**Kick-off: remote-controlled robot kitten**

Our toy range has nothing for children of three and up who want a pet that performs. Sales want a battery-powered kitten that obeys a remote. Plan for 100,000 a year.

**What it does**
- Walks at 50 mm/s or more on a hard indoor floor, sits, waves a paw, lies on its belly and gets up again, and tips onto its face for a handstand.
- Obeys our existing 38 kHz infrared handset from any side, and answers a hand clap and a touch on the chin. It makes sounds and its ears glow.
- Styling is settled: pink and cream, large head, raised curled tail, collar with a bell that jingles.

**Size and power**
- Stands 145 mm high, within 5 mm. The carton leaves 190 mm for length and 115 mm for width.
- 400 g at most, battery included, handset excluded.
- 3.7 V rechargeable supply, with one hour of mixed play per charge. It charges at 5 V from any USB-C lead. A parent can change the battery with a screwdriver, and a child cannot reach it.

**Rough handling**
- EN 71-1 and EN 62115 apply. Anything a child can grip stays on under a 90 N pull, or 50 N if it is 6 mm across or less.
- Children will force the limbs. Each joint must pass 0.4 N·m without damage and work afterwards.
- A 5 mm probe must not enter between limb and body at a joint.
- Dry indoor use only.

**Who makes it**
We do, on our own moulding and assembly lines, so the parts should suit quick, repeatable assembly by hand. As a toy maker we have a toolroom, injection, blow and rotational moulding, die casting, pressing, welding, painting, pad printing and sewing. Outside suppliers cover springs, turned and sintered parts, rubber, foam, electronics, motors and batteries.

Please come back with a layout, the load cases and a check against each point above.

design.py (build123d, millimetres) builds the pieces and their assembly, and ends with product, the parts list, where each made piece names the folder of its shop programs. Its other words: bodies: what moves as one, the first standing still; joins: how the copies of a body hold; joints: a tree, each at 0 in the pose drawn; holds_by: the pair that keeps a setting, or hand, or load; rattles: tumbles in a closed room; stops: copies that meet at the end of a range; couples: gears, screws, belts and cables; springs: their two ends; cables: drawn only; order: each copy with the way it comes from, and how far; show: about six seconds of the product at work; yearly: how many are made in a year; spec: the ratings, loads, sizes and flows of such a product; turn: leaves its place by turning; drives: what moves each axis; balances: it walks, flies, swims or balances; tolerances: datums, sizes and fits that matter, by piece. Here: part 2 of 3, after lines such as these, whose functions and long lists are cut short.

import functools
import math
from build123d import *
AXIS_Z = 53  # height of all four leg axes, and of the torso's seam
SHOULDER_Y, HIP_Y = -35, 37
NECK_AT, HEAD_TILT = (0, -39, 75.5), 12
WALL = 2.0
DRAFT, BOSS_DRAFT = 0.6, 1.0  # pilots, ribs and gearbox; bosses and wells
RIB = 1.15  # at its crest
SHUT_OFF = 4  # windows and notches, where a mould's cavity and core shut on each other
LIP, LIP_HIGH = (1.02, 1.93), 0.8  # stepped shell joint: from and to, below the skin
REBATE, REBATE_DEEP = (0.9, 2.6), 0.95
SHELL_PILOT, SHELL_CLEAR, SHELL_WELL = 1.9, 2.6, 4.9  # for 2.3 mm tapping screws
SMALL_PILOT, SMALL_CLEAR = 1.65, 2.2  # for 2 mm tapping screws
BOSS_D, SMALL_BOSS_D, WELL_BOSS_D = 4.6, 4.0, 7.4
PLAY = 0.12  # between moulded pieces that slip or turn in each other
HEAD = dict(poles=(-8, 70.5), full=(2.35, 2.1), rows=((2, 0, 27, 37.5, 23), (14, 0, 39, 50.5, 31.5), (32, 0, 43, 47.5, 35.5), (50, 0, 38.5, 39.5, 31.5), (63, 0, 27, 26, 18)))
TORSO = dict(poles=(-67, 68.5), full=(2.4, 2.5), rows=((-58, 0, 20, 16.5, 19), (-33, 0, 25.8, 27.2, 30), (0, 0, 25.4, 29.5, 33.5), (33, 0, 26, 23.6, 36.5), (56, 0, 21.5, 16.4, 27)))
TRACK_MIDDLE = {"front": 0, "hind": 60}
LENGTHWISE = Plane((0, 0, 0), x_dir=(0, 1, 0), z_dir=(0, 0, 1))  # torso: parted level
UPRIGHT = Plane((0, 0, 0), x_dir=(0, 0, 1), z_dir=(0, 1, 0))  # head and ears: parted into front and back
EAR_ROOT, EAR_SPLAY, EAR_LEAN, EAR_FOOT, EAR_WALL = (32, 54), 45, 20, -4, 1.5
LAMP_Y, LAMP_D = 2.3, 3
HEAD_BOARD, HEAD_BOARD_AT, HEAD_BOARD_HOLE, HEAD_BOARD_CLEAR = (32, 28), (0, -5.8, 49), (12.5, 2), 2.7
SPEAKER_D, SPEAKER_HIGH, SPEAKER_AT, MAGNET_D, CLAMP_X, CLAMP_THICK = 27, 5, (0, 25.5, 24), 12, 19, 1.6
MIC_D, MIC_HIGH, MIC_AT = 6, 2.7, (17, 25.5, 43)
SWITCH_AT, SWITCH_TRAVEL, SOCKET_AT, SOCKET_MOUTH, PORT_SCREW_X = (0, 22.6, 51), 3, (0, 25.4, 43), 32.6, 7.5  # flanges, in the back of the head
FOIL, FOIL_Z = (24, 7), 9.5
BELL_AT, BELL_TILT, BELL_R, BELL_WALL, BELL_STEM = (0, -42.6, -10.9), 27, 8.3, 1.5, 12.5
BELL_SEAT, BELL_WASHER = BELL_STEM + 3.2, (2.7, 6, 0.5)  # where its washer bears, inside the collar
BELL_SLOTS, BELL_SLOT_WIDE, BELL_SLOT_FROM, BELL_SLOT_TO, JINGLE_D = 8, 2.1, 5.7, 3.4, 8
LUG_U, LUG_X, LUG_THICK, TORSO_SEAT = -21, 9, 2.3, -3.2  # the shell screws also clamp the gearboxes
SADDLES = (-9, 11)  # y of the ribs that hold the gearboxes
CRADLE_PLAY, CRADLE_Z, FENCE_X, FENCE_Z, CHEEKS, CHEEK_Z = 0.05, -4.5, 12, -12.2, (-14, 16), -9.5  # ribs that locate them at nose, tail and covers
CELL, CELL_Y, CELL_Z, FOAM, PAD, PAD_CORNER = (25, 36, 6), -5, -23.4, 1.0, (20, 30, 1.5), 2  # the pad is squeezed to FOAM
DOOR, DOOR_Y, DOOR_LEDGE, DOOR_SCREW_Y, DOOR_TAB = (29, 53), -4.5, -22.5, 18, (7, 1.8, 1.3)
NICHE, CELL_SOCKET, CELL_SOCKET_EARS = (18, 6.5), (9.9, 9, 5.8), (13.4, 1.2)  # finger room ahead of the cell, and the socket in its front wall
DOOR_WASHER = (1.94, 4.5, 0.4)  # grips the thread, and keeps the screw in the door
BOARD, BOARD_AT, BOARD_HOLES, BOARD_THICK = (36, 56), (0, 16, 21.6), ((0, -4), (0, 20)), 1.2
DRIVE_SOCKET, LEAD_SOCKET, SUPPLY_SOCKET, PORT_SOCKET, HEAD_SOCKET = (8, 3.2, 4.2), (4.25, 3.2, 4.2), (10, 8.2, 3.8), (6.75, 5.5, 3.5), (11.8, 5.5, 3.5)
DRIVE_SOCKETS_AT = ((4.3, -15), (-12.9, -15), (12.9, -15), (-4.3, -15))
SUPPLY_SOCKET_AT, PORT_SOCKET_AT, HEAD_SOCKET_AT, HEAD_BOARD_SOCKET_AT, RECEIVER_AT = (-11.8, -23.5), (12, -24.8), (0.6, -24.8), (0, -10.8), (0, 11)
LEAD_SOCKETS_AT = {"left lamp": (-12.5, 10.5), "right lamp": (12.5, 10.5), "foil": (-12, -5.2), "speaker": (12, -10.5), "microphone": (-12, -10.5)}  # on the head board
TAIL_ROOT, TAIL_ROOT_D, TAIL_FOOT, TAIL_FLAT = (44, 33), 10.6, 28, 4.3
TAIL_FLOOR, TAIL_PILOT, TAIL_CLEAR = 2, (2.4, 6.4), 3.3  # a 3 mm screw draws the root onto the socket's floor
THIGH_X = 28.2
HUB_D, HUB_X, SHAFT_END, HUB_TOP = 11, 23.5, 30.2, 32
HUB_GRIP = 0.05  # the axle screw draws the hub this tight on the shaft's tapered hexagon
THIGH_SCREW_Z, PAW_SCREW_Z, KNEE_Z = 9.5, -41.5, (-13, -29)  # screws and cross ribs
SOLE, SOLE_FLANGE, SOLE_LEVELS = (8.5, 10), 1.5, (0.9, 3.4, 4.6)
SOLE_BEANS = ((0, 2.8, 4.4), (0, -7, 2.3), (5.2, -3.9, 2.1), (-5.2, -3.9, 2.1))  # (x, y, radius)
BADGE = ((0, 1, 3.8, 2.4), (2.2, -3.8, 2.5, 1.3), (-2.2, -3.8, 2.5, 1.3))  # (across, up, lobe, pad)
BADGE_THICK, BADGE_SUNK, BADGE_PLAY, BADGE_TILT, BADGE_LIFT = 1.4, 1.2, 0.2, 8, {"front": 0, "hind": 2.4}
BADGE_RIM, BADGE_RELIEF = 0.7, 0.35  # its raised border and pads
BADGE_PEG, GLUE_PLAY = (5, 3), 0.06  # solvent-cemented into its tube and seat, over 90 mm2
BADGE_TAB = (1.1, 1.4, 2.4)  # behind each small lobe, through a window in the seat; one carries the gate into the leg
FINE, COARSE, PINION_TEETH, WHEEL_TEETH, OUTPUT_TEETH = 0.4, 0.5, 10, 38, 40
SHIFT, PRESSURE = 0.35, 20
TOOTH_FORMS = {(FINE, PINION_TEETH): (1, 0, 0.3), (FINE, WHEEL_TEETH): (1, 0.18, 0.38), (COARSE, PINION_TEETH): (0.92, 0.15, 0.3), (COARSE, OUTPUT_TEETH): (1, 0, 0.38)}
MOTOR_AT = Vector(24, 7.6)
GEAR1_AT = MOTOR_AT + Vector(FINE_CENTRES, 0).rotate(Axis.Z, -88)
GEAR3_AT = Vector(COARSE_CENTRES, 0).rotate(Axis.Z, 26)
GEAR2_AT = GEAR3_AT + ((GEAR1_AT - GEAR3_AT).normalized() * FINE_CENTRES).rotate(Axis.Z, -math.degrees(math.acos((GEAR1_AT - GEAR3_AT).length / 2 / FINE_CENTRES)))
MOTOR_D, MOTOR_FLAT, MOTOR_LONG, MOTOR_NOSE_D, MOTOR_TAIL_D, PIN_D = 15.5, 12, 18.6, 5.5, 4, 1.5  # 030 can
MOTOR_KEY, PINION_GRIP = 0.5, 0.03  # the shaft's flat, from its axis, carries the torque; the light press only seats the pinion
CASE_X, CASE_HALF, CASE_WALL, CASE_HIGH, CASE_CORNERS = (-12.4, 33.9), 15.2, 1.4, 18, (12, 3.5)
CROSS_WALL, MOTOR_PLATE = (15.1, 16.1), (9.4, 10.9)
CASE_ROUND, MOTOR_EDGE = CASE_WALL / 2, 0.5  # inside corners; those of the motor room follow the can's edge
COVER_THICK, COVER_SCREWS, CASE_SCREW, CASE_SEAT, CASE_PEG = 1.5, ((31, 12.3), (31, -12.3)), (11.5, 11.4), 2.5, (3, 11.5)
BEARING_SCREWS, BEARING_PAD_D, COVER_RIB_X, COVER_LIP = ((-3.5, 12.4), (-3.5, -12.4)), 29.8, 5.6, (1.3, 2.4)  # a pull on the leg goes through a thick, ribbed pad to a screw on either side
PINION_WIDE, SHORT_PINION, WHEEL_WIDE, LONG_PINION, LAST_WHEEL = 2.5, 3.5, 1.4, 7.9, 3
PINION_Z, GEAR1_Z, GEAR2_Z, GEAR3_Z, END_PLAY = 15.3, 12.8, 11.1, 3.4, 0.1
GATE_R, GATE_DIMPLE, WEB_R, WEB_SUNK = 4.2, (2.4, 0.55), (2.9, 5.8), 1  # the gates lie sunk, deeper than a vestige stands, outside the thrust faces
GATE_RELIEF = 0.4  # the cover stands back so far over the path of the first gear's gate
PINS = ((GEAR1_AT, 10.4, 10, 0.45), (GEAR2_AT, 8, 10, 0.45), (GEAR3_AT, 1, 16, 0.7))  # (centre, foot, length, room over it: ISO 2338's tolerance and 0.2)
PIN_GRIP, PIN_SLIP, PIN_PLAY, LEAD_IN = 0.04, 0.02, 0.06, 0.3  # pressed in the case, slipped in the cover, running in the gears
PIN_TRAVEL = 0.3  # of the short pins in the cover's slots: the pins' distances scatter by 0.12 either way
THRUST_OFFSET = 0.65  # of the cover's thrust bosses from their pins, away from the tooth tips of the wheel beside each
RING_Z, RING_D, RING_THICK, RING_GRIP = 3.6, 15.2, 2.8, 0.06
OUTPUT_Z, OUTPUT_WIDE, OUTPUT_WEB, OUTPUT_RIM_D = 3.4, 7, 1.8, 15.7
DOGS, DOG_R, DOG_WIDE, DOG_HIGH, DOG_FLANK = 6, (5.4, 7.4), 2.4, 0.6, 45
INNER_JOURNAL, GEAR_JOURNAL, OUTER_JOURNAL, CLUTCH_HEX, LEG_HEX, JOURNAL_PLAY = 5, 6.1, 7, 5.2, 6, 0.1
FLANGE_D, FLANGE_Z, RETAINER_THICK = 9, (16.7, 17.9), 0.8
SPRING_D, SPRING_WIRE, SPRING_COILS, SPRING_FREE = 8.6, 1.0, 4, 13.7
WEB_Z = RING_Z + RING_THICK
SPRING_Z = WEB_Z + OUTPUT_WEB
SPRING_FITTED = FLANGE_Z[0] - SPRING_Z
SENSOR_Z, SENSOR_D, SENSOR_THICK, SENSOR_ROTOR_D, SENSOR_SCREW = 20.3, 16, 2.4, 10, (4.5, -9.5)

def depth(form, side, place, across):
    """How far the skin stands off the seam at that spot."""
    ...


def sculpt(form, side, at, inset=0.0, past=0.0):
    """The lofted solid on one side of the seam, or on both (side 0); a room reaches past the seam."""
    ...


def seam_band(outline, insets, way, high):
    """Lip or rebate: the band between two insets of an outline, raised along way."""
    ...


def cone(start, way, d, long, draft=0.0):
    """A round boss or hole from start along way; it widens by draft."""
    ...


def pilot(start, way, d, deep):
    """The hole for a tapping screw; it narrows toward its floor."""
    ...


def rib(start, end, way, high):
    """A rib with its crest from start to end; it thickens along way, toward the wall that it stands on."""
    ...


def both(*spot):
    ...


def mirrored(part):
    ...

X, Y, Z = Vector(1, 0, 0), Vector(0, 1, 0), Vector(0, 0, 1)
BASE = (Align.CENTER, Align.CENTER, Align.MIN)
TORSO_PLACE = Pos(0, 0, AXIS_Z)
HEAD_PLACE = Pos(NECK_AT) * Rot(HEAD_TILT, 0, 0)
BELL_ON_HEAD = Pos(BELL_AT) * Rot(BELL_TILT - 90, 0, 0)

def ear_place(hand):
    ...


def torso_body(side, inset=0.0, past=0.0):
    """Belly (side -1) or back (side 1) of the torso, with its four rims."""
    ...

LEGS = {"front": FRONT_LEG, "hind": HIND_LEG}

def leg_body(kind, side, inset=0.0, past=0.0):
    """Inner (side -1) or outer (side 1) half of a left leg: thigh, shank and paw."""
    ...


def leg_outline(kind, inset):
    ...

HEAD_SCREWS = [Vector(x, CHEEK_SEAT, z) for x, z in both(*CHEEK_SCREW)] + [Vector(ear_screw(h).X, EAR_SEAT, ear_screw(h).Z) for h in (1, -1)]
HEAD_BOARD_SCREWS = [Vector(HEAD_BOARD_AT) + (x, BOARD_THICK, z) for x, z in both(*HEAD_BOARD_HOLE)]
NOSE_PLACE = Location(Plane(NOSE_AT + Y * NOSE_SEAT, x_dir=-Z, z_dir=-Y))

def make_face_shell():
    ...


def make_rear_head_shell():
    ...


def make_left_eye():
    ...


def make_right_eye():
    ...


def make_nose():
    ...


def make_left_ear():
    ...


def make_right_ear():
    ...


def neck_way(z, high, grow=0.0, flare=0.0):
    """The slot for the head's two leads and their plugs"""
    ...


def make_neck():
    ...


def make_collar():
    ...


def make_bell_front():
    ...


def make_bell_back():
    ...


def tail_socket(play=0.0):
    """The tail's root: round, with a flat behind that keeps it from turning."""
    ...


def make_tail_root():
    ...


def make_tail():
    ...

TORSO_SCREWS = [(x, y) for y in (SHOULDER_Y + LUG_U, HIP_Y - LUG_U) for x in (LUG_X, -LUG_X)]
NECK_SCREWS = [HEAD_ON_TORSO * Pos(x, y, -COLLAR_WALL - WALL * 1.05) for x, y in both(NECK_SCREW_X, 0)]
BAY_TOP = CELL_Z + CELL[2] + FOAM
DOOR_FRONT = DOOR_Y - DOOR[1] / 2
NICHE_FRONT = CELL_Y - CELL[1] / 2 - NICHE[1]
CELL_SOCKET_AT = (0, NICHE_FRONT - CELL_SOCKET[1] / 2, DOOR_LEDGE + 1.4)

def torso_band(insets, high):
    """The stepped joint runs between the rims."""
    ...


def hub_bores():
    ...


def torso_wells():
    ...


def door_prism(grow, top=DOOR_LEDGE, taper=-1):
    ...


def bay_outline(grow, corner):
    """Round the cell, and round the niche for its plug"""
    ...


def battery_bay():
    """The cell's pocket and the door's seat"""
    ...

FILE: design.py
def cell_socket_seat():
    """The socket drops in from above with its ears in two slots, and the front gearbox shuts it in"""
    with BuildPart() as seat:
        with BuildSketch(Plane(CELL_SOCKET_AT)):
            Rectangle(CELL_SOCKET[0] + 0.1, CELL_SOCKET[1] + 1)
            Rectangle(CELL_SOCKET_EARS[0] + 1, CELL_SOCKET_EARS[1] + 0.06)
        extrude(amount=7, taper=-DRAFT)
        with BuildSketch(Plane(CELL_SOCKET_AT)):  # the roof is open where the plug is drawn
            with Locations((0, CELL_SOCKET[1])):
                Rectangle(CELL_SOCKET[0] + 0.2, CELL_SOCKET[1] + 0.4)
        extrude(amount=7, taper=-SHUT_OFF)
    return seat.part


def gearbox_cradles():
    """Ribs under each gearbox's nose, between their tails and beside their covers: they leave 0.05 to 0.1 each way"""
    gap, side = (SHOULDER_Y + HIP_Y) / 2, CASE_HIGH + COVER_THICK + 0.15
    with BuildPart() as case:
        extrude(case_outline(-CRADLE_PLAY), amount=CASE_HIGH, taper=DRAFT)
    with BuildPart() as cradles:
        add([rib((x, y, CRADLE_Z), (x, y - math.copysign(10.5, y), CRADLE_Z), -Z, 22) for x, y in TORSO_SCREWS])
        add([rib((x, gap - 4.5, FENCE_Z), (x, gap + 4.5, FENCE_Z), -Z, 3.5) for x in (FENCE_X, -FENCE_X)])
        add([TORSO_PLACE.inverse() * at * case.part for at in DRIVES], mode=Mode.SUBTRACT)
        add([rib((h * side, y, CHEEK_Z), (h * 28, y, CHEEK_Z), -Z, 9) for y in CHEEKS for h in (1, -1)])
        with Locations(*[(h * side, y, CHEEK_Z) for y in CHEEKS for h in (1, -1)]):  # lead-ins
            Box(1.2, 3, 1.2, rotation=(0, 45, 0), mode=Mode.SUBTRACT)
    return cradles.solids()


def door_pilot():
    at = (0, DOOR_SCREW_Y, DOOR_LEDGE)
    return pilot(at, Z, SMALL_PILOT, 8) + cone(at, Z, DOOR_WASHER[1] + 0.2, DOOR_WASHER[2] + 0.1)


@functools.cache
def make_lower_torso_shell():
    with BuildPart() as fittings:
        extrude(Pos(0, 0, -CASE_HALF) * bay_outline(1.6, 2), amount=-16, taper=-1)  # roof of the bay; the gearboxes rest on it
        add([rib((x, NICHE_FRONT, -CASE_HALF - 0.2), (x, NICHE_FRONT - CELL_SOCKET[1] + 1, -CASE_HALF - 0.2), -Z, 14) for x, in both((CELL_SOCKET[0] + RIB) / 2 + 0.2)])  # cheeks and sill of the cell's socket
        add(rib((-6, NICHE_FRONT - CELL_SOCKET[1] + 2, CELL_SOCKET_AT[2]), (6, NICHE_FRONT - CELL_SOCKET[1] + 2, CELL_SOCKET_AT[2]), -Z, 8))
        add(door_prism(1.6, DOOR_LEDGE + 1.4))
        add(cone((0, DOOR_SCREW_Y, -16), -Z, SMALL_BOSS_D, 10, BOSS_DRAFT))
        add([cone((x, y, -LUG_THICK / 2), -Z, WELL_BOSS_D, 30, BOSS_DRAFT) for x, y in TORSO_SCREWS])
        add([rib((h * 14, y, -CASE_HALF), (h * 28, y, -CASE_HALF), -Z, 14) for y in SADDLES for h in (1, -1)])
        add(gearbox_cradles())
    with BuildPart() as room:
        add(torso_body(-1, WALL, 0.5))
        add(fittings.part, mode=Mode.SUBTRACT)
    with BuildPart() as shell:
        add(torso_body(-1))
        add(room.part, mode=Mode.SUBTRACT)
        add(torso_band(LIP, LIP_HIGH))
        add([battery_bay(), *torso_wells(), *hub_bores()], mode=Mode.SUBTRACT)
        add([cone((x, y, 0), -Z, SHELL_CLEAR, 5) for x, y in TORSO_SCREWS] + [door_pilot()], mode=Mode.SUBTRACT)
        add(tab_window(), mode=Mode.SUBTRACT)
        add(cell_socket_seat(), mode=Mode.SUBTRACT)
    return shell.part


TAB_Z, TAB_PLAY = -25.3, 0.05  # the door's tab hooks over the shell at this height


def tab_window():
    """Lets the door's tab into the torso"""
    with BuildPart() as window:
        with BuildSketch(Plane.XY.offset(TAB_Z)):
            with Locations((0, DOOR_FRONT - 3)):
                Rectangle(DOOR_TAB[0] + 0.8, 4.8, align=(Align.CENTER, Align.MIN))
        extrude(amount=12, taper=-SHUT_OFF)
    return window.part


def tail_pocket():
    return tail_socket(0.1)


@functools.cache
def make_upper_torso_shell():
    board_holes = [(x, BOARD_AT[1] + y, BOARD_AT[2]) for x, y in BOARD_HOLES]
    with BuildPart() as fittings:
        add([cone((x, y, LUG_THICK / 2), Z, BOSS_D, 30, BOSS_DRAFT) for x, y in TORSO_SCREWS] + [cone(at, Z, SMALL_BOSS_D, 16, BOSS_DRAFT) for at in board_holes])
        add(cone((0, TAIL_ROOT[0], TAIL_FOOT - TAIL_FLOOR), Z, TAIL_ROOT_D + 2.6, 14, BOSS_DRAFT))
        add([rib((h * 18.6, y, CASE_HALF - 0.15), (h * 28, y, CASE_HALF - 0.15), Z, 12) for y in SADDLES for h in (1, -1)])  # these hold the gearboxes down
        add([rib((-24, y, z + 3), (24, y, z + 3), Z, 12) for _, y, z in board_holes] + [rib((0, -14, BOARD_AT[2] + 3), (0, board_holes[1][1], BOARD_AT[2] + 3), Z, 12)])
    with BuildPart() as room:
        add(torso_body(1, WALL, 0.5))
        add(fittings.part, mode=Mode.SUBTRACT)
    with BuildPart() as shell:
        add(torso_body(1))
        add(room.part, mode=Mode.SUBTRACT)
        add(torso_band(REBATE, REBATE_DEEP), mode=Mode.SUBTRACT)
        add([tail_pocket(), *hub_bores()], mode=Mode.SUBTRACT)
        add([pilot((x, y, LUG_THICK / 2), Z, SHELL_PILOT, 7 if y < 0 else 19) for x, y in TORSO_SCREWS] + [pilot(at, Z, SMALL_PILOT, 9) for at in board_holes], mode=Mode.SUBTRACT)
        add([cone(at.position + (0, -0.22, -2), Z, SHELL_CLEAR + 0.3, 7) for at in NECK_SCREWS] + [cone((0, TAIL_ROOT[0], 22), Z, TAIL_CLEAR, 8)], mode=Mode.SUBTRACT)
        add(Pos(0, NECK_AT[1] + 0.4, 0) * neck_way(14, 10, 0.4), mode=Mode.SUBTRACT)
    return shell.part


DOOR_SEAT = DOOR_LEDGE - 1.4


def door_well():
    return cone((0, DOOR_SCREW_Y, DOOR_SEAT), -Z, 4.4, 6, 1)


@functools.cache
def make_battery_door():
    with BuildPart() as dish:
        with BuildSketch(Plane.XY.offset(DOOR_LEDGE)):
            with Locations((0, DOOR_Y)):
                RectangleRounded(DOOR[0] - 3, DOOR[1] - 3, 2.5)
            with Locations((0, DOOR_SCREW_Y + 2)):  # boss round the screw
                SlotCenterToCenter(4, 7.2, rotation=90, mode=Mode.SUBTRACT)
        extrude(amount=-8, taper=1)
        add(sculpt(TORSO, -1, LENGTHWISE, WALL - 0.2), mode=Mode.INTERSECT)
        with BuildSketch(Plane.XY.offset(CELL_Z)):  # ribs under the cell
            with Locations(*both(6, DOOR_Y)):
                Rectangle(RIB, DOOR[1])
        extrude(amount=-6, taper=-1, mode=Mode.SUBTRACT)
    with BuildPart() as door:
        add(door_prism(0.05, taper=DRAFT))
        add(sculpt(TORSO, -1, LENGTHWISE), mode=Mode.INTERSECT)
        add([dish.part, door_well(), cone((0, DOOR_SCREW_Y, DOOR_LEDGE), -Z, SMALL_CLEAR, 3)], mode=Mode.SUBTRACT)
        with Locations((0, DOOR_FRONT + 0.5, TAB_Z + TAB_PLAY)):
            Box(DOOR_TAB[0], DOOR_TAB[1] + 0.5, DOOR_TAB[2], align=(Align.CENTER, Align.MAX, Align.MIN))
    return door.part


def make_foam_pad():
    with BuildPart() as pad:
        with BuildSketch():
            RectangleRounded(*PAD[:2], PAD_CORNER)
        extrude(amount=PAD[2])
    return pad.part


# ---------------------------------------------------------------- legs
def leg_screws(kind):
    """Where the heads of a leg's two screws bear"""
    leg = LEGS[kind]
    return [Vector(THIGH_X + 2, 0, THIGH_SCREW_Z), Vector(leg["seam"] - 2, -leg["paw_ahead"], PAW_SCREW_Z)]


def leg_wells(kind):
    return [cone(at, -X, SHELL_WELL, 18, BOSS_DRAFT) for at in leg_screws(kind)]


def sole_place(kind):
    return Pos(LEGS[kind]["seam"], -LEGS[kind]["paw_ahead"], -AXIS_Z)


def oval(grow, low, high):
    return Solid.extrude(Face(Wire([Edge.make_ellipse(SOLE[0] + grow, SOLE[1] + grow, Plane.XY.offset(low))])), Z * (high - low))


def drafted_layer(low, high, reach=20):
    """A level layer that gets thinner to either side of the seam."""
    lean = reach * math.tan(math.radians(DRAFT))
    with BuildPart() as layer:
        with BuildSketch(Plane.XZ):
            Polygon((0, low), (reach, low + lean), (reach, high - lean), (0, high), (-reach, high - lean), (-reach, low + lean), align=None)
        extrude(amount=50, both=True)
    return layer.part


def sole_seat(kind):
    """The window and groove that trap the sole"""
    return [sole_place(kind) * s for s in (oval(0.1, -1, 7), oval(SOLE_FLANGE + 0.1, 0, 7) & drafted_layer(SOLE_LEVELS[1] - 0.11, SOLE_LEVELS[2] + 0.11))]


def leg_room(kind, side, bosses):
    """The hollow of a leg shell, with a rib down the shank and two across it"""
    leg, crest = LEGS[kind], LEGS[kind]["seam"] + side * 1.5
    knee = -leg["shank"]["rows"][1][1]
    with BuildPart() as room:
        add(leg_body(kind, side, WALL, 0.5))
        add(sole_place(kind) * drafted_layer(SOLE_LEVELS[2] + 1.3, 90), mode=Mode.INTERSECT)
        add(bosses, mode=Mode.SUBTRACT)
        add([rib((crest, knee, KNEE_Z[0]), (crest, knee, KNEE_Z[1]), X * side, 14), *(rib((crest, knee - 25, z), (crest, knee + 25, z), X * side, 14) for z in KNEE_Z)], mode=Mode.SUBTRACT)
    return room.part


def hex_outline(flats, keyed=False):
    """A hexagon with its corners along x; the key cuts off the one on +x."""
    with BuildSketch() as outline:
        RegularPolygon(flats / 2, 6, major_radius=False)
        if keyed:
            with Locations((flats / 2, 0)):
                Rectangle(2, flats, align=(Align.MIN, Align.CENTER), mode=Mode.SUBTRACT)
    return outline.sketch


def hub_socket(kind):
    """Keyed hexagon, 6 across flats, that tapers as the shaft does, with a lead-in"""
    flats = LEG_HEX - 2 * (SHAFT_END - SENSOR_Z) * math.tan(math.radians(DRAFT)) - HUB_GRIP
    key = (0 if kind == "front" else 180) - TRACK_MIDDLE[kind]
    with BuildPart() as socket:
        extrude(Plane.YZ.offset(SHAFT_END) * hex_outline(flats, keyed=True).rotate(Axis.Z, key), amount=HUB_X - SHAFT_END, taper=-DRAFT)
        add(cone((HUB_X + 0.8, 0, 0), -X, LEG_HEX - 0.2, 0.8, 45))
    return socket.part


@functools.cache
def inner_leg_shell(kind):
    leg, screws = LEGS[kind], leg_screws(kind)
    with BuildPart() as shell:
        add(leg_body(kind, -1))
        add(leg_room(kind, -1, [cone((leg["seam"], at.Y, at.Z), -X, WELL_BOSS_D, 18, BOSS_DRAFT) for at in screws] + [cone((HUB_TOP - 0.3, 0, 0), -X, HUB_D - 1, 3)]), mode=Mode.SUBTRACT)
        add(seam_band(lambda inset: leg_outline(kind, inset), LIP, X, LIP_HIGH))
        with Locations(sole_place(kind)):  # the lip stops short of the sole
            Box(3, 40, SOLE_LEVELS[2] + 1.5, align=(Align.MIN, Align.CENTER, Align.MIN), mode=Mode.SUBTRACT)
        add([cone((THIGH_X + 0.5, 0, 0), -X, HUB_D, THIGH_X + 0.1 - HUB_X, -BOSS_DRAFT), cone((HUB_X + 0.4, 0, 0), -X, HUB_D - 0.2, 0.4, -45)])
        add([hub_socket(kind), *leg_wells(kind), *sole_seat(kind)], mode=Mode.SUBTRACT)
        add([cone((at.X - 1, at.Y, at.Z), X, SHELL_CLEAR, 6) for at in [*screws, Vector(SHAFT_END, 0, 0)]], mode=Mode.SUBTRACT)
    return shell.part


def badge_x(kind):
    return round(LEGS[kind]["seam"] + depth(LEGS[kind]["thigh"], 1, 0, 0) - BADGE_SUNK, 1)


BADGE_FACE = Plane.XY.rotated((-BADGE_TILT, 0, 0))


def badge_place(kind, hand=1):
    return Location(Plane(X * hand * badge_x(kind), x_dir=Y * hand, z_dir=X * hand))


def badge_outline(kind, grow=0.0):
    """On a plane that slopes with the thigh."""
    with BuildSketch() as outline:
        for across, up, lobe, _ in BADGE:
            with Locations((across, up + BADGE_LIFT[kind])):
                Circle(lobe + grow)
        with Locations((0, BADGE_LIFT[kind] - 3.2)):
            Circle(2.2 + grow)
    return BADGE_FACE.location * outline.face()


def badge_seat(kind, grow=BADGE_PLAY, under=0.0):
    return badge_place(kind) * Pos(0, 0, -under) * Solid.extrude(badge_outline(kind, grow), Z * 4)


def badge_flank(kind):
    """The outermost point of a small lobe, level with the end of its tab."""
    across, up, lobe, _ = BADGE[1]
    return Vector(across + lobe, BADGE_FACE.from_local_coords((0, up + BADGE_LIFT[kind])).Y, -BADGE_TAB[2])


def badge_tabs(kind, play=0.0, past=0.0):
    thick, wide, _ = BADGE_TAB
    with BuildPart() as tabs:
        with Locations(*both(*(badge_flank(kind) - Z * past))):
            Box(2 * thick + play, wide + play, 6, align=BASE)
        add(Solid.extrude(badge_outline(kind, play), Z * -6), mode=Mode.INTERSECT)
    return tabs.part


@functools.cache
def outer_leg_shell(kind):
    leg, screws = LEGS[kind], leg_screws(kind)
    tube = Vector(badge_x(kind) - BADGE_PEG[1], 0, 0)
    with BuildPart() as shell:
        add(leg_body(kind, 1))
        add(leg_room(kind, 1, [cone((leg["seam"], at.Y, at.Z), X, BOSS_D, 18, BOSS_DRAFT) for at in screws] + [cone(tube, X, BADGE_PEG[0] + 2.2, 8, BOSS_DRAFT), badge_seat(kind, 0.9, 1.3)]), mode=Mode.SUBTRACT)
        add(seam_band(lambda inset: leg_outline(kind, inset), REBATE, X, REBATE_DEEP), mode=Mode.SUBTRACT)
        add([badge_seat(kind), badge_place(kind) * badge_tabs(kind, BADGE_PLAY, 1), cone(tube - X, X, BADGE_PEG[0], 8), *sole_seat(kind)], mode=Mode.SUBTRACT)
        add([pilot((leg["seam"], at.Y, at.Z), X, SHELL_PILOT, at.X + more - leg["seam"]) for at, more in zip(screws, (8.6, 13))], mode=Mode.SUBTRACT)
    return shell.part


def make_left_front_inner_shell():
    return inner_leg_shell("front")


def make_left_front_outer_shell():
    return outer_leg_shell("front")


def make_right_front_inner_shell():
    return mirrored(inner_leg_shell("front"))


def make_right_front_outer_shell():
    return mirrored(outer_leg_shell("front"))


def make_left_hind_inner_shell():
    return inner_leg_shell("hind")


def make_left_hind_outer_shell():
    return outer_leg_shell("hind")


def make_right_hind_inner_shell():
    return mirrored(inner_leg_shell("hind"))


def make_right_hind_outer_shell():
    return mirrored(outer_leg_shell("hind"))


def make_sole():
    low, step, top = SOLE_LEVELS
    with BuildPart() as sole:
        add([oval(0, low, step), oval(SOLE_FLANGE, step, top)])
        add(oval(-1.8, low + 1.8, top), mode=Mode.SUBTRACT)
        with BuildSketch(Plane.XY.offset(low)):
            for x, y, r in SOLE_BEANS:
                with Locations((x, y)):
                    Circle(r)
        extrude(amount=-low)
        fillet(sole.edges().group_by(Axis.Z)[0], 0.7)
    return sole.part


def paw_badge(kind):
    """The paw-shaped cap over an axle screw."""
    (d, long), outward = BADGE_PEG, Axis((0, 0, 0), BADGE_FACE.z_dir)
    r = (d - GLUE_PLAY) / 2
    with BuildPart() as peg:
        with BuildSketch(Plane.XZ):
            Polygon((1.3, 0.6), (r, 0.6), (r, LEAD_IN - long), (r - LEAD_IN, -long), (1.35, -long), align=None)
        revolve(axis=Axis.Z)
    with BuildPart() as badge:
        extrude(badge_outline(kind), amount=BADGE_THICK + BADGE_RELIEF, dir=BADGE_FACE.z_dir)
        fillet(badge.faces().sort_by(outward)[-1].edges(), 0.35)
        extrude(Pos(BADGE_FACE.z_dir * BADGE_THICK) * badge_outline(kind, -BADGE_RIM), amount=BADGE_RELIEF, dir=BADGE_FACE.z_dir, mode=Mode.SUBTRACT)
        with BuildSketch(BADGE_FACE.offset(BADGE_THICK)):
            for across, up, _, pad in BADGE:
                with Locations((across, up + BADGE_LIFT[kind])):
                    Circle(pad)
        extrude(amount=BADGE_RELIEF)
        fillet([face.edge() for face in badge.faces().group_by(outward)[-1] if len(face.edges()) == 1], 0.3)
        add([peg.part, badge_tabs(kind)])
    return badge.part


def make_front_badge():
    return paw_badge("front")


def make_hind_badge():
    return paw_badge("hind")


# ---------------------------------------------------------------- gearbox
def teeth(module, count):
    """Involute outline with a tooth on +x and rounded roots. Pinions are shifted out and wheels in."""
    addendum, thinning, root_radius = TOOTH_FORMS[module, count]
    shift, pitch, pressure = SHIFT if count == PINION_TEETH else -SHIFT, module * count / 2, math.radians(PRESSURE)
    base, root, tip = pitch * math.cos(pressure), pitch + module * (shift - 1.25), pitch + module * (shift + addendum)
    thick = module * (math.pi / 2 + 2 * shift * math.tan(pressure) - thinning)

    def half_angle(r):
        a = math.acos(min(base / r, 1))
        return thick / 2 / pitch + math.tan(pressure) - pressure - math.tan(a) + a

    start, edges = max(base, root), []
    for k in range(count):
        turn = 2 * math.pi * k / count
        at = lambda r, side, more=0: Vector(r * math.cos(turn + more + side * half_angle(r)), r * math.sin(turn + more + side * half_angle(r)))
        for side in (-1, 1):
            edges.append(Edge.make_three_point_arc(at(start, side), at((start + tip) / 2, side), at(tip, side)))
            if start > root:
                edges.append(Edge.make_line(at(root, side), at(start, side)))
        edges += [Edge.make_line(at(tip, -1), at(tip, 1)), Edge.make_line(at(root, 1), at(root, -1, 2 * math.pi / count))]
    outline = Face(Wire(edges))
    return outline.fillet_2d(module * root_radius, [corner for corner in outline.vertices() if Vector(corner).length < root + 0.001])


def mouth_cone(at, way, d, long=LEAD_IN):
    """The lead-in of a bore of diameter d that opens at `at` toward way."""
    return cone(Vector(at) - way * long, way, d, long, 45)


def flatted(d):
    """The end of a motor's shaft."""
    with BuildSketch() as end:
        Circle(d / 2)
        with Locations((MOTOR_KEY, 0)):
            Rectangle(d, d, align=(Align.MIN, Align.CENTER), mode=Mode.SUBTRACT)
    return end.sketch


def make_motor_pinion():
    with BuildPart() as pinion:
        extrude(teeth(FINE, PINION_TEETH), amount=PINION_WIDE, dir=Z)
        extrude(flatted(PIN_D - PINION_GRIP), amount=PINION_WIDE, mode=Mode.SUBTRACT)
        extrude(Pos(0, 0, LEAD_IN) * flatted(PIN_D - PINION_GRIP), amount=-LEAD_IN, taper=-30, mode=Mode.SUBTRACT)
    return pinion.part


def compound_gear(module, pinion_wide, wheel_wide, gate_recess):
    with BuildPart() as gear:
        extrude(teeth(module, PINION_TEETH), amount=pinion_wide, dir=Z)
        extrude(Pos(0, 0, pinion_wide) * teeth(FINE, WHEEL_TEETH), amount=wheel_wide, dir=Z)
        Hole((PIN_D + PIN_PLAY) / 2)
        add([mouth_cone((0, 0, 0), -Z, PIN_D + PIN_PLAY), gate_recess], mode=Mode.SUBTRACT)
    return gear.part


def gate_dimple():
    return cone((0, GATE_R, SHORT_PINION + WHEEL_WIDE - GATE_DIMPLE[1]), Z, *GATE_DIMPLE, 20)


def web_recess():
    """Thins the third gear's wheel to a web between hub and rim."""
    floor = LONG_PINION + LAST_WHEEL - WEB_SUNK
    return cone(Z * floor, Z, 2 * WEB_R[1], WEB_SUNK, 5) - cone(Z * floor, Z, 2 * WEB_R[0], WEB_SUNK, -5)


def make_compound_gear():
    return compound_gear(FINE, SHORT_PINION, WHEEL_WIDE, gate_dimple())


def make_third_gear():
    """The pinion's teeth run right up to the wheel: the output gear slides along them when its clutch slips."""
    return compound_gear(COARSE, LONG_PINION, LAST_WHEEL, web_recess())


def dogs(play=0.0):
    """The clutch's ramped teeth, standing on z = 0."""
    with BuildPart() as dog:
        with BuildSketch(Plane.YZ.offset(DOG_R[0] - 4 * play)):
            Trapezoid(DOG_WIDE + 2 * play, DOG_HIGH + play, DOG_FLANK, align=(Align.CENTER, Align.MIN))
        extrude(amount=DOG_R[1] - DOG_R[0] + 8 * play)
    return [Rot(0, 0, 360 / DOGS * k) * dog.part for k in range(DOGS)]


def spring_pocket():
    return cone(Z * (SPRING_Z - OUTPUT_Z), Z, OUTPUT_RIM_D, OUTPUT_WIDE)


def make_output_gear():
    with BuildPart() as gear:
        extrude(teeth(COARSE, OUTPUT_TEETH), amount=OUTPUT_WIDE, dir=Z)
        Hole((GEAR_JOURNAL + JOURNAL_PLAY + 0.02) / 2)
        add(mouth_cone(Z * (SPRING_Z - OUTPUT_Z), Z, GEAR_JOURNAL + JOURNAL_PLAY + 0.02, 0.15), mode=Mode.SUBTRACT)
        add([spring_pocket(), cone((0, 0, 0), Z, OUTPUT_RIM_D, WEB_Z - OUTPUT_Z)], mode=Mode.SUBTRACT)
        with Locations((0, 0, WEB_Z - OUTPUT_Z)):
            add(dogs(0.04), mode=Mode.SUBTRACT)
    return gear.part


def make_clutch_ring():
    with BuildPart() as ring:
        Cylinder(RING_D / 2, RING_THICK, align=BASE)
        with Locations((0, 0, RING_THICK)):
            add(dogs())
        extrude(hex_outline(CLUTCH_HEX - RING_GRIP), amount=RING_THICK, mode=Mode.SUBTRACT)
        add(mouth_cone(Z * RING_THICK, Z, CLUTCH_HEX, 0.5), mode=Mode.SUBTRACT)
    return ring.part


def make_output_shaft():
    with BuildPart() as shaft:
        with Locations((0, 0, FLANGE_Z[0])):
            Cylinder(FLANGE_D / 2, FLANGE_Z[1] - FLANGE_Z[0], align=BASE)
        with Locations((0, 0, FLANGE_Z[1])):
            Cylinder(OUTER_JOURNAL / 2, SENSOR_Z - FLANGE_Z[1], align=BASE)
        extrude(Pos(0, 0, SENSOR_Z) * hex_outline(LEG_HEX, keyed=True), amount=SHAFT_END - SENSOR_Z, taper=DRAFT)
        add(cone((0, 0, WEB_Z + PLAY), Z, GEAR_JOURNAL, FLANGE_Z[0] - WEB_Z - PLAY, DRAFT))
        extrude(Pos(0, 0, RING_Z) * hex_outline(CLUTCH_HEX), amount=RING_THICK + PLAY)  # its end stops the retainer, and so sets the spring
        add(cone((0, 0, RING_Z), -Z, INNER_JOURNAL, RING_Z - 0.2))
        chamfer(shaft.edges().group_by(Axis.Z)[0] + shaft.edges().group_by(Axis.Z)[-1], 0.3)
        add([pilot((0, 0, SHAFT_END), -Z, SHELL_PILOT, SHAFT_END - FLANGE_Z[0]), pilot((0, 0, 0), Z, SHELL_PILOT, FLANGE_Z[0])], mode=Mode.SUBTRACT)
    return shaft.part


def case_outline(inset=0.0, start=CASE_X[0], end=CASE_X[1]):
    """The gearbox's outline, or the part of it between start and end."""
    with BuildSketch() as outline:
        with Locations((CASE_X[0] + inset, 0)):
            Rectangle(CASE_X[1] - CASE_X[0] - 2 * inset, 2 * (CASE_HALF - inset), align=(Align.MIN, Align.CENTER))
        fillet(outline.vertices().group_by(Axis.X)[0], CASE_CORNERS[0] - inset)
        fillet(outline.vertices().group_by(Axis.X)[-1], CASE_CORNERS[1] - inset)
        with Locations((start, 0)):
            Rectangle(end - start, 40, align=(Align.MIN, Align.CENTER), mode=Mode.INTERSECT)
    return outline.sketch


def rounded_pocket(outline, mouth, floor, radius):
    """A drafted pocket between two levels, rounded along its floor and up its two corners at the cross wall."""
    with BuildPart() as pocket:
        with BuildSketch(Plane.XY.offset(mouth)) as opening:
            add(outline)
            fillet(opening.vertices().sort_by_distance((CROSS_WALL[0], 0))[:2], radius + 0.3)
        extrude(amount=floor - mouth, taper=DRAFT)
        fillet(pocket.faces().sort_by(Axis.Z)[0 if floor < mouth else -1].edges(), radius)
    return pocket.part


def case_rooms():
    """The gear room, open outward, and the motor room, open toward the twin case."""
    with BuildPart() as gears:
        add(rounded_pocket(case_outline(CASE_WALL - PLAY, end=CROSS_WALL[0]), CASE_HIGH, CASE_WALL, CASE_ROUND))
        add(rounded_pocket(case_outline(CASE_WALL - PLAY, start=GEAR3_AT.X), CASE_HIGH, MOTOR_PLATE[1], CASE_ROUND))
    return gears.part, rounded_pocket(case_outline(CASE_WALL, start=CROSS_WALL[1]), 0, MOTOR_PLATE[0], MOTOR_EDGE)


GEAR_FACES = ((GEAR1_Z, GEAR1_Z + SHORT_PINION + WHEEL_WIDE), (GEAR2_Z, GEAR2_Z + SHORT_PINION + WHEEL_WIDE), (GEAR3_Z, GEAR3_Z + LONG_PINION + LAST_WHEEL))


def pin_bores(fit):
    return [cone(at + Z * foot, Z, PIN_D + fit, long + room) for at, foot, long, room in PINS]

def pin_slots():
    """The long pin's round bore locates the cover. The short pins stand in slots that point at that bore, so it goes on however the two pieces have shrunk."""
    slots = []
    for (at, foot, long, room), (_, face) in zip(PINS[:2], GEAR_FACES):
        throat = face + END_PLAY + LEAD_IN
        with BuildPart() as slot:
            with BuildSketch(Plane(at + Z * throat, x_dir=GEAR3_AT - at, z_dir=Z)) as outline:
                SlotCenterToCenter(PIN_TRAVEL, PIN_D + PIN_SLIP)
            extrude(amount=foot + long + room - throat)
            extrude(outline.sketch, amount=-LEAD_IN, taper=-45)
        slots.append(slot.part)
    return slots


def gate_relief():
    at, wide = GEAR1_AT + Z * CASE_HIGH, GATE_DIMPLE[0]
    return cone(at, Z, 2 * GATE_R + wide, GATE_RELIEF, -45) - cone(at, Z, 2 * GATE_R - wide, GATE_RELIEF, 45)


def tag_notch():
    """The twin case's motor brings its tags out here."""
    with BuildPart() as notch:
        with BuildSketch(Plane.YZ.offset(CASE_X[1] + 1)):
            with Locations((-MOTOR_AT.Y, 0)):
                Trapezoid(5.6, MOTOR_PLATE[0], 90 - SHUT_OFF, align=(Align.CENTER, Align.MIN))
        extrude(amount=-4)
    return notch.part


def bearing_boss_cores():
    """The two tall bosses are cored from behind."""
    return [cone((x, y, 0), Z, 2.4, 10, -DRAFT) for x, y in BEARING_SCREWS]


@functools.cache
def make_gear_case():
    rear_motor, inner_bore = Vector(MOTOR_AT.X, -MOTOR_AT.Y), INNER_JOURNAL + JOURNAL_PLAY
    with BuildPart() as case:
        extrude(case_outline(), amount=CASE_HIGH, taper=DRAFT)
        add(case_rooms(), mode=Mode.SUBTRACT)
        add([cone((x, y, CASE_HIGH), -Z, SMALL_BOSS_D, CASE_HIGH - (MOTOR_PLATE[1] if x > 0 else CASE_WALL) + 0.1, DRAFT) for x, y in COVER_SCREWS + BEARING_SCREWS])
        # thrust bosses under the shaft and the gears
        add([cone((0, 0, RING_Z - RETAINER_THICK - END_PLAY), -Z, 7.6, 2), cone(GEAR3_AT + Z * (GEAR3_Z - END_PLAY), -Z, 3.6, 2.5),
             cone(GEAR2_AT + Z * (GEAR2_Z - END_PLAY), -Z, 3.6, 10, DRAFT), cone(GEAR1_AT + Z * (GEAR1_Z - END_PLAY), -Z, 3.6, 3)])
        add([cone((*CASE_SCREW, 7), -Z, SMALL_BOSS_D + 0.4, 6, DRAFT), cone((CASE_SCREW[0], -CASE_SCREW[1], CASE_SEAT), -Z, 5.4, 1.5), cone((*CASE_PEG, 0), -Z, 2.4, 1.3)])
        with BuildSketch(Plane.XY.offset(7)):  # ties the case screw's boss to the wall
            with Locations(CASE_SCREW):
                Rectangle(3.6, 3, align=(Align.CENTER, Align.MIN))
        extrude(amount=-6, taper=-DRAFT)
        with BuildSketch():  # the lug under a torso screw
            with Locations((CASE_X[0] + 0.8, 0)):
                Rectangle(CASE_X[0] - LUG_U + 4.4, LUG_THICK + 0.18, align=(Align.MAX, Align.CENTER))
        extrude(amount=LUG_X + 3.2, taper=DRAFT)
        fillet(case.edges().sort_by_distance((CASE_X[0], 0, LUG_X / 2))[:2], CASE_ROUND)
        with BuildSketch(Plane.XZ):
            with Locations((LUG_U, LUG_X + 3)):
                SlotCenterToCenter(6, SHELL_CLEAR, rotation=90)
        extrude(amount=2, both=True, mode=Mode.SUBTRACT)
        add([tag_notch(), *bearing_boss_cores()], mode=Mode.SUBTRACT)
        add([pilot((x, y, CASE_HIGH), -Z, SMALL_PILOT, 6.5) for x, y in COVER_SCREWS + BEARING_SCREWS] + [pilot((*CASE_SCREW, 0), Z, SMALL_PILOT, 8)], mode=Mode.SUBTRACT)
        add([cone(at - Z, Z, d, 9) for at, d in ((Vector(0, 0), inner_bore), (Vector(CASE_SCREW[0], -CASE_SCREW[1]), SMALL_CLEAR), (Vector(CASE_PEG[0], -CASE_PEG[1]), 2.5))], mode=Mode.SUBTRACT)
        add([cone(at + Z * (MOTOR_PLATE[0] - 1), Z, d, 6) for at, d in ((MOTOR_AT, MOTOR_NOSE_D + PLAY), (rear_motor, MOTOR_TAIL_D + PLAY))] + pin_bores(-PIN_GRIP), mode=Mode.SUBTRACT)
        add(mouth_cone(Z * (RING_Z - RETAINER_THICK - END_PLAY), Z, inner_bore), mode=Mode.SUBTRACT)
        add([mouth_cone(pin[0] + Z * (low - END_PLAY), Z, PIN_D - PIN_GRIP) for pin, (low, _) in zip(PINS, GEAR_FACES)], mode=Mode.SUBTRACT)
    return case.part


@functools.cache
def make_gear_cover():
    top, (_, foot, long, room) = CASE_HIGH + COVER_THICK, PINS[0]
    with BuildPart() as frame:  # locating lip, with a lead-in, and a rib on either side of the shaft
        extrude(Pos(0, 0, CASE_HIGH) * case_outline(CASE_WALL), amount=0.5 - COVER_LIP[1])
        extrude(Pos(0, 0, CASE_HIGH + 0.5 - COVER_LIP[1]) * case_outline(CASE_WALL), amount=-0.5, taper=40)
        with BuildSketch(Plane.XY.offset(CASE_HIGH)):
            add(case_outline(CASE_WALL + COVER_LIP[0]))
            with Locations(*both(COVER_RIB_X, 0)):
                Rectangle(RIB, 2 * CASE_HALF, mode=Mode.SUBTRACT)
            with Locations(*BEARING_SCREWS):
                Circle(SMALL_BOSS_D / 2 + 1.3, mode=Mode.SUBTRACT)
        extrude(amount=-COVER_LIP[1], mode=Mode.SUBTRACT)
        split(bisect_by=Plane.YZ.offset(COVER_RIB_X + RIB / 2), keep=Keep.BOTTOM)
        add([cone((x, y, CASE_HIGH), -Z, SMALL_BOSS_D + 0.4, COVER_LIP[1]) for x, y in BEARING_SCREWS], mode=Mode.SUBTRACT)
    with BuildPart() as cover:
        extrude(Pos(0, 0, CASE_HIGH) * case_outline(0.2), amount=COVER_THICK)
        with BuildSketch(Plane.XY.offset(top)):
            Circle(BEARING_PAD_D / 2)
            add(case_outline(0.2), mode=Mode.INTERSECT)
        extrude(amount=SENSOR_Z - top)
        add(frame.part)
        add([cone(GEAR1_AT + Z * (foot + long + room + 0.8), -Z, 3.8, 3, DRAFT), cone((*SENSOR_SCREW, SENSOR_Z), -Z, SMALL_BOSS_D + 0.2, 5.3, -DRAFT)])
        for at, (_, z), neighbour in zip((GEAR1_AT, GEAR2_AT, GEAR3_AT), GEAR_FACES, (MOTOR_AT, GEAR1_AT, GEAR2_AT)):
            add(cone(at + (at - neighbour).normalized() * THRUST_OFFSET + Z * top, -Z, 4.3, top - z - END_PLAY, -DRAFT))  # thrust boss, set off from the wheel beside it
        add([pin_bores(PIN_SLIP)[2], mouth_cone(GEAR3_AT + Z * (GEAR_FACES[2][1] + END_PLAY), -Z, PIN_D + PIN_SLIP, 0.35), *pin_slots(), gate_relief()], mode=Mode.SUBTRACT)
        add([cone((at[0], at[1], 12), Z, d, 10) for at, d in (((0, 0), OUTER_JOURNAL + JOURNAL_PLAY), *((at, SMALL_CLEAR) for at in COVER_SCREWS + BEARING_SCREWS))], mode=Mode.SUBTRACT)
        add([mouth_cone(Z * CASE_HIGH, -Z, OUTER_JOURNAL + JOURNAL_PLAY, 0.2), pilot((*SENSOR_SCREW, SENSOR_Z), -Z, SMALL_PILOT, 6)], mode=Mode.SUBTRACT)
    return cover.part


def make_clutch_spring():
    with BuildPart() as spring:
        Cylinder(SPRING_D / 2, SPRING_FITTED, align=BASE)
        Hole(SPRING_D / 2 - SPRING_WIRE)
    return spring.part


# ---------------------------------------------------------------- boards
def bare_board(size, holes, hole_d):
    with BuildPart() as board:
        with BuildSketch():
            RectangleRounded(*size, 2)
            with Locations(*holes):
                Circle(hole_d / 2, mode=Mode.SUBTRACT)
        extrude(amount=BOARD_THICK)
    return board.part


def make_main_board():
    return bare_board(BOARD, BOARD_HOLES, SMALL_CLEAR)


def make_head_board():
    return bare_board(HEAD_BOARD, both(*HEAD_BOARD_HOLE), HEAD_BOARD_CLEAR)


# ---------------------------------------------------------------- bought parts
def make_screw(d, long):
    """Pan-head tapping screw with a cross recess."""
    with BuildPart() as screw:
        with BuildSketch(Plane.XZ):
            Polygon((0, -long), (0.1 * d, -long), (d / 2, 0.8 * d - long), (d / 2, 0), (0.95 * d, 0), (0.95 * d, 0.48 * d), (0.64 * d, 0.83 * d), (0, 0.83 * d), align=None)
        revolve(axis=Axis.Z)
        with Locations((0, 0, 0.83 * d)):
            Box(d, 0.22 * d, 0.9 * d, mode=Mode.SUBTRACT)
            Box(0.22 * d, d, 0.9 * d, mode=Mode.SUBTRACT)
    return screw.part


def make_gear_pin(long):
    with BuildPart() as pin:
        Cylinder(PIN_D / 2, long, align=BASE)
        chamfer(pin.edges().filter_by(GeomType.CIRCLE), 0.15)
    return pin.part


def make_motor():
    """030 can, with its two tags and the suppressor capacitor between them."""
    with BuildPart() as motor:
        with BuildSketch():
            Circle(MOTOR_D / 2)
            Rectangle(MOTOR_D + 1, MOTOR_FLAT, mode=Mode.INTERSECT)
        extrude(amount=MOTOR_LONG / 2, both=True)
        fillet(motor.edges().group_by(Axis.Z)[0] + motor.edges().group_by(Axis.Z)[-1], MOTOR_EDGE)
        add([cone(Z * MOTOR_LONG / 2, Z, MOTOR_NOSE_D, 1.4), cone(-Z * MOTOR_LONG / 2, -Z, MOTOR_TAIL_D, 1.4)])
        with Locations((MOTOR_D / 2 + 1, 1.4, -7.8), (MOTOR_D / 2 + 1, -1.4, -7.8)):
            Box(3.6, 0.3, 1.4)
        with Locations((MOTOR_D / 2 + 1, 0, -7.8)):
            Box(1.2, 2.6, 1.2)
        add(cone(-Z * 6, Z, PIN_D + 0.04, 18), mode=Mode.SUBTRACT)
    return motor.part


def make_motor_rotor():
    with BuildPart() as rotor:
        add(cone(-Z * 5.98, Z, PIN_D, PINION_Z + 5.98))
        extrude(Pos(0, 0, PINION_Z) * flatted(PIN_D), amount=PINION_WIDE)
        chamfer(rotor.edges().group_by(Axis.Z)[-1], 0.15)
    return rotor.part


def make_washer(bore, outside, thick):
    with BuildPart() as washer:
        Cylinder(outside / 2, thick, align=BASE)
        Hole(bore / 2)
    return washer.part


def make_retainer():
    """Push-on clip, drawn without its teeth"""
    return make_washer(INNER_JOURNAL - 0.1, 9.6, RETAINER_THICK)


def make_angle_sensor():
    with BuildPart() as sensor:
        Cylinder(SENSOR_D / 2, SENSOR_THICK, align=BASE)
        with BuildSketch():
            SlotCenterPoint(Vector(SENSOR_SCREW) * 0.85, SENSOR_SCREW, 4.4)
            with Locations(SENSOR_SCREW):
                Circle(SMALL_CLEAR / 2, mode=Mode.SUBTRACT)
        extrude(amount=0.8)
        with Locations(*[(SENSOR_D / 2 + 0.5, y, 1) for y in (-2, 0, 2)]):
            Box(4, 1, 0.3)
        Hole(SENSOR_ROTOR_D / 2 + 0.03)
    return sensor.part


def make_sensor_rotor():
    """Its bore is keyed as the shaft is, and its wiper lies at the key."""
    with BuildPart() as rotor:
        Cylinder(SENSOR_ROTOR_D / 2, SENSOR_THICK, align=BASE)
        extrude(hex_outline(LEG_HEX + 0.02, keyed=True), amount=SENSOR_THICK, mode=Mode.SUBTRACT)
    return rotor.part


def make_cell():
    with BuildPart() as cell:
        Box(*CELL, align=BASE)
        fillet(cell.edges().filter_by(Axis.Y), 1.5)
    return cell.part


def make_speaker():
    """Its face is at z = 0, and its magnet points up."""
    with BuildPart() as speaker:
        with BuildSketch(Plane.XZ):
            Polygon((0, 1.2), (4, 1.6), (SPEAKER_D / 2 - 1.6, 0.5), (SPEAKER_D / 2 - 1.6, 0), (SPEAKER_D / 2, 0), (SPEAKER_D / 2, 2), (MAGNET_D / 2, 3.2), (MAGNET_D / 2, SPEAKER_HIGH), (0, SPEAKER_HIGH), align=None)
        revolve(axis=Axis.Z)
    return speaker.part


def make_microphone():
    with BuildPart() as capsule:
        Cylinder(MIC_D / 2, MIC_HIGH, align=BASE)
        with Locations(*both(1.2, 0, MIC_HIGH)):
            Box(1, 2, 0.4, align=BASE)
    return capsule.part


def make_lamp():
    with BuildPart() as lamp:
        Cylinder(LAMP_D / 2, 5.16, align=BASE)
        fillet(lamp.edges().group_by(Axis.Z)[-1], 1.35)
        Cylinder(1.9, 1, align=BASE)
        with Locations(*both(1.25, 0, -2)):
            Box(0.5, 0.5, 4)
    return lamp.part


def make_receiver():
    """It stands on the head board and looks along the board's y, into the foot of the crown window."""
    with BuildPart() as receiver:
        Box(6, 3, 7, align=BASE)
        with Locations((0, 1.2, 4.6)):
            Sphere(2)
    return receiver.part


def make_chin_foil():
    with BuildPart() as foil:
        with BuildSketch(Plane.XZ.offset(20)):
            with Locations((0, FOIL_Z)):
                RectangleRounded(*FOIL, 2)
        extrude(amount=40)
        add(sculpt(HEAD, -1, UPRIGHT, WALL + 0.01, 0.5), mode=Mode.INTERSECT)
        add(sculpt(HEAD, -1, UPRIGHT, WALL + 0.2, 0.5), mode=Mode.SUBTRACT)
    return foil.part


def port_flange(wide):
    with BuildSketch() as flange:
        RectangleRounded(2 * PORT_SCREW_X + 4.6, wide, 1)
        with Locations(*both(PORT_SCREW_X, 0)):
            Circle(SMALL_CLEAR / 2, mode=Mode.SUBTRACT)
    return flange.sketch


def make_switch():
    with BuildPart() as switch:
        extrude(port_flange(5.8), amount=0.5)
        Box(10.6, 5.8, 4.5, align=BASE)
        with Locations(*[(x, 0, 4.5) for x in (-3, 0, 3)]):
            Box(0.4, 1.4, 1.1, align=BASE)
        Box(3 + SWITCH_TRAVEL + 0.04, 3.06, 2, align=BASE, mode=Mode.SUBTRACT)
    return switch.part


def make_switch_lever():
    with BuildPart() as lever:
        with Locations((0, 0, 1.97)):
            Box(3, 3, 11.6, align=(Align.CENTER, Align.CENTER, Align.MAX))
    return lever.part


def make_charging_socket():
    """USB Type-C receptacle: shell 8.94 x 3.16, mouth 8.34 x 2.56, 6.2 deep."""
    mouth = SOCKET_AT[1] - SOCKET_MOUTH
    with BuildPart() as socket:
        extrude(port_flange(6), amount=0.8)
        with BuildSketch(Plane.XY.offset(mouth)):
            SlotOverall(8.94, 3.16)
        extrude(amount=9)
        with BuildSketch(Plane.XY.offset(mouth)):
            SlotOverall(8.34, 2.56)
        extrude(amount=6.2, mode=Mode.SUBTRACT)
        with Locations((0, 0, mouth + 1.7)):
            Box(6.7, 0.7, 4.6, align=BASE)
    return socket.part


def plug_body(size, upright, play):
    """A plug goes in from above, or from the board's front edge; its rib is the key."""
    wide, deep, high = size
    with BuildPart() as plug:
        if upright:
            with Locations((0, 0.1, 0.8)):
                Box(wide - 1 + play, deep - 1.2 + play, high, align=BASE)
            with Locations((0, -deep / 2 + 0.45, 0.8)):
                Box(1.2 + play, 0.9 + play, high, align=BASE)
        else:
            with Locations((0, -1.5, high / 2 - 0.1)):
                Box(wide - 1 + play, deep, high - 1.2 + play)
            with Locations((0, -1.5, high - 0.45)):
                Box(1.6 + play, deep, 0.9 + play)
    return plug.part


def make_socket(size, upright=False):
    with BuildPart() as socket:
        Box(*size, align=BASE)
        add(plug_body(size, upright, 0.04), mode=Mode.SUBTRACT)
    return socket.part


def make_cell_socket():
    """Wire-to-wire receptacle on the supply lead, with two mounting ears."""
    with BuildPart() as socket:
        Box(*CELL_SOCKET, align=BASE)
        Box(*CELL_SOCKET_EARS, CELL_SOCKET[2], align=BASE)
        add(plug_body(CELL_SOCKET, False, 0.04), mode=Mode.SUBTRACT)
    return socket.part


def make_plug(size, upright=False):
    return plug_body(size, upright, 0)


def make_jingle():
    with BuildPart() as ball:
        Sphere(JINGLE_D / 2)
    return ball.part


# ---------------------------------------------------------------- places
def pointing(at, way):
    """A part at that spot with its z along way: a screw's head points that way."""
    return Location(Plane(Vector(at), z_dir=Vector(way)))


def meshed(turn, count, at, mate_count, mate_at):
    """The turn of a gear at mate_at whose teeth fit those of the gear at `at`."""
    line = math.degrees(math.atan2((mate_at - at).Y, (mate_at - at).X))
    return line + 180 + 180 / mate_count - (turn - line) * count / mate_count


GEAR3_TURN = meshed(0, OUTPUT_TEETH, Vector(0, 0), PINION_TEETH, GEAR3_AT)
GEAR2_TURN = meshed(GEAR3_TURN, WHEEL_TEETH, GEAR3_AT, PINION_TEETH, GEAR2_AT)
GEAR1_TURN = meshed(GEAR2_TURN, WHEEL_TEETH, GEAR2_AT, PINION_TEETH, GEAR1_AT)
PINION_TURN = meshed(GEAR1_TURN, WHEEL_TEETH, GEAR1_AT, PINION_TEETH, MOTOR_AT)

CORNERS = [("front", 1), ("front", -1), ("hind", 1), ("hind", -1)]  # copies 1 to 4: left and right shoulder, left and right hip
PIVOTS = [Pos(0, LEGS[kind]["y"], AXIS_Z) for kind, _ in CORNERS]
DRIVES = [Location(Plane((0, LEGS[kind]["y"], AXIS_Z), x_dir=Y if kind == "front" else -Y, z_dir=X * hand)) for kind, hand in CORNERS]
KEYS = [at * Rot(0, 0, -hand * TRACK_MIDDLE[kind]) for at, (kind, hand) in zip(DRIVES, CORNERS)]  # of the shafts and the sensors' rotors
BOARD_PLACE = TORSO_PLACE * Pos(BOARD_AT) * Rot(0, 180, 0)
HEAD_BOARD_PLACE = HEAD_PLACE * Location(Plane(HEAD_BOARD_AT, x_dir=-X, z_dir=Y))
BELL_PLACE = HEAD_PLACE * BELL_ON_HEAD
SPEAKER_PLACE, MIC_PLACE, SWITCH_PLACE, SOCKET_PLACE = (HEAD_PLACE * Location(Plane(at, x_dir=X, z_dir=-Y)) for at in (SPEAKER_AT, MIC_AT, SWITCH_AT, SOCKET_AT))
LAMP_PLACES = [HEAD_PLACE * ear_place(hand) * Pos(0, LAMP_Y, EAR_FOOT - 1) for hand in (1, -1)]
DRIVE_SOCKETS = [BOARD_PLACE * Pos(*at, BOARD_THICK) for at in DRIVE_SOCKETS_AT]
SUPPLY_PLUG, PORT_PLUG = (BOARD_PLACE * Pos(*at, BOARD_THICK) for at in (SUPPLY_SOCKET_AT, PORT_SOCKET_AT))
CELL_PLUG = TORSO_PLACE * Pos(CELL_SOCKET_AT) * Rot(0, 0, 180)
LEAD_PLUGS = {name: HEAD_BOARD_PLACE * Pos(*at, BOARD_THICK) for name, at in LEAD_SOCKETS_AT.items()}
HEAD_PLUGS = [BOARD_PLACE * Pos(*HEAD_SOCKET_AT, BOARD_THICK), HEAD_BOARD_PLACE * Pos(*HEAD_BOARD_SOCKET_AT, BOARD_THICK)]


def handed(at, hand):
    return Vector(hand * at.X, at.Y, at.Z)


if __name__ == "__main__":
    screw_2x6, screw_2x8, screw_8, screw_10, screw_20 = (make_screw(*size) for size in ((2, 6), (2, 8), (2.3, 8), (2.3, 10), (2.3, 20)))
    case, cover, motor, rotor, pinion = make_gear_case(), make_gear_cover(), make_motor(), make_motor_rotor(), make_motor_pinion()
    compound, third, output, ring, shaft = make_compound_gear(), make_third_gear(), make_output_gear(), make_clutch_ring(), make_output_shaft()
    spring, retainer, sensor, sensor_rotor = make_clutch_spring(), make_retainer(), make_angle_sensor(), make_sensor_rotor()
    short_pin, long_pin, lamp = make_gear_pin(PINS[0][2]), make_gear_pin(PINS[2][2]), make_lamp()
    sole, front_badge, hind_badge = make_sole(), make_front_badge(), make_hind_badge()
    drive_socket, drive_plug, head_socket, head_plug = make_socket(DRIVE_SOCKET, True), make_plug(DRIVE_SOCKET, True), make_socket(HEAD_SOCKET), make_plug(HEAD_SOCKET)
    lead_socket, lead_plug = make_socket(LEAD_SOCKET, True), make_plug(LEAD_SOCKET, True)
    assembly = Compound(children=[
        TORSO_PLACE * make_lower_torso_shell(),  # Lower torso shell-1
        TORSO_PLACE * make_upper_torso_shell(),  # Upper torso shell-1
        *[TORSO_PLACE * pointing((x, y, TORSO_SEAT), -Z) * screw_10 for x, y in TORSO_SCREWS],  # Shell screw
        *[TORSO_PLACE * at * Rot(180, 0, 0) * screw_10 for at in NECK_SCREWS],  # Shell screw
        *[HEAD_PLACE * pointing(at, Y) * screw_20 for at in HEAD_SCREWS + HEAD_BOARD_SCREWS],  # Head screw
        TORSO_PLACE * make_battery_door(),  # Battery door-1
        TORSO_PLACE * pointing((0, DOOR_SCREW_Y, DOOR_SEAT), -Z) * screw_2x6,  # Door screw-1
        TORSO_PLACE * Pos(0, DOOR_SCREW_Y, DOOR_LEDGE) * make_washer(*DOOR_WASHER),  # Door washer-1
        TORSO_PLACE * Pos(0, CELL_Y, CELL_Z) * make_cell(),  # Cell-1
        TORSO_PLACE * Pos(0, CELL_Y, BAY_TOP - PAD[2]) * make_foam_pad(),  # Foam pad-1
        BOARD_PLACE * make_main_board(),  # Main board-1
        *[at * drive_socket for at in DRIVE_SOCKETS],  # Drive socket
        *[at * drive_plug for at in DRIVE_SOCKETS],  # Drive plug
        SUPPLY_PLUG * make_socket(SUPPLY_SOCKET),  # Supply socket-1
        SUPPLY_PLUG * make_plug(SUPPLY_SOCKET),  # Supply plug-1
        CELL_PLUG * make_cell_socket(),  # Cell socket-1
        CELL_PLUG * make_plug(CELL_SOCKET),  # Cell plug-1
        PORT_PLUG * make_socket(PORT_SOCKET),  # Port socket-1
        PORT_PLUG * make_plug(PORT_SOCKET),  # Port plug-1
        *[at * head_socket for at in HEAD_PLUGS],  # Head socket
        *[at * head_plug for at in HEAD_PLUGS],  # Head plug
        *[at * lead_socket for at in LEAD_PLUGS.values()],  # Lead socket
        *[at * lead_plug for at in LEAD_PLUGS.values()],  # Lead plug
        TORSO_PLACE * make_tail(),  # Tail-1
        TORSO_PLACE * make_tail_root(),  # Tail root-1
        TORSO_PLACE * pointing((0, TAIL_ROOT[0], TAIL_FOOT - TAIL_FLOOR), -Z) * make_screw(3, 8),  # Tail screw-1
        HEAD_PLACE * make_collar(),  # Collar-1
        BELL_PLACE * make_bell_back(),  # Bell back-1
        BELL_PLACE * make_bell_front(),  # Bell front-1
        Pos(BELL_PLACE.position - Z * (BELL_R - BELL_WALL - JINGLE_D / 2)) * make_jingle(),  # Jingle-1
        BELL_PLACE * Pos(0, 0, BELL_SEAT) * make_washer(*BELL_WASHER),  # Bell washer-1
        BELL_PLACE * Pos(0, 0, BELL_SEAT + BELL_WASHER[2]) * screw_10,  # Bell screw-1
        HEAD_PLACE * make_neck(),  # Neck-1
        HEAD_PLACE * make_face_shell(),  # Face shell-1
        HEAD_PLACE * make_rear_head_shell(),  # Rear head shell-1
        HEAD_PLACE * make_left_eye(),  # Left eye-1
        HEAD_PLACE * make_right_eye(),  # Right eye-1
        HEAD_PLACE * NOSE_PLACE * make_nose(),  # Nose-1
        HEAD_PLACE * ear_place(1) * make_left_ear(),  # Left ear-1
        HEAD_PLACE * ear_place(-1) * make_right_ear(),  # Right ear-1
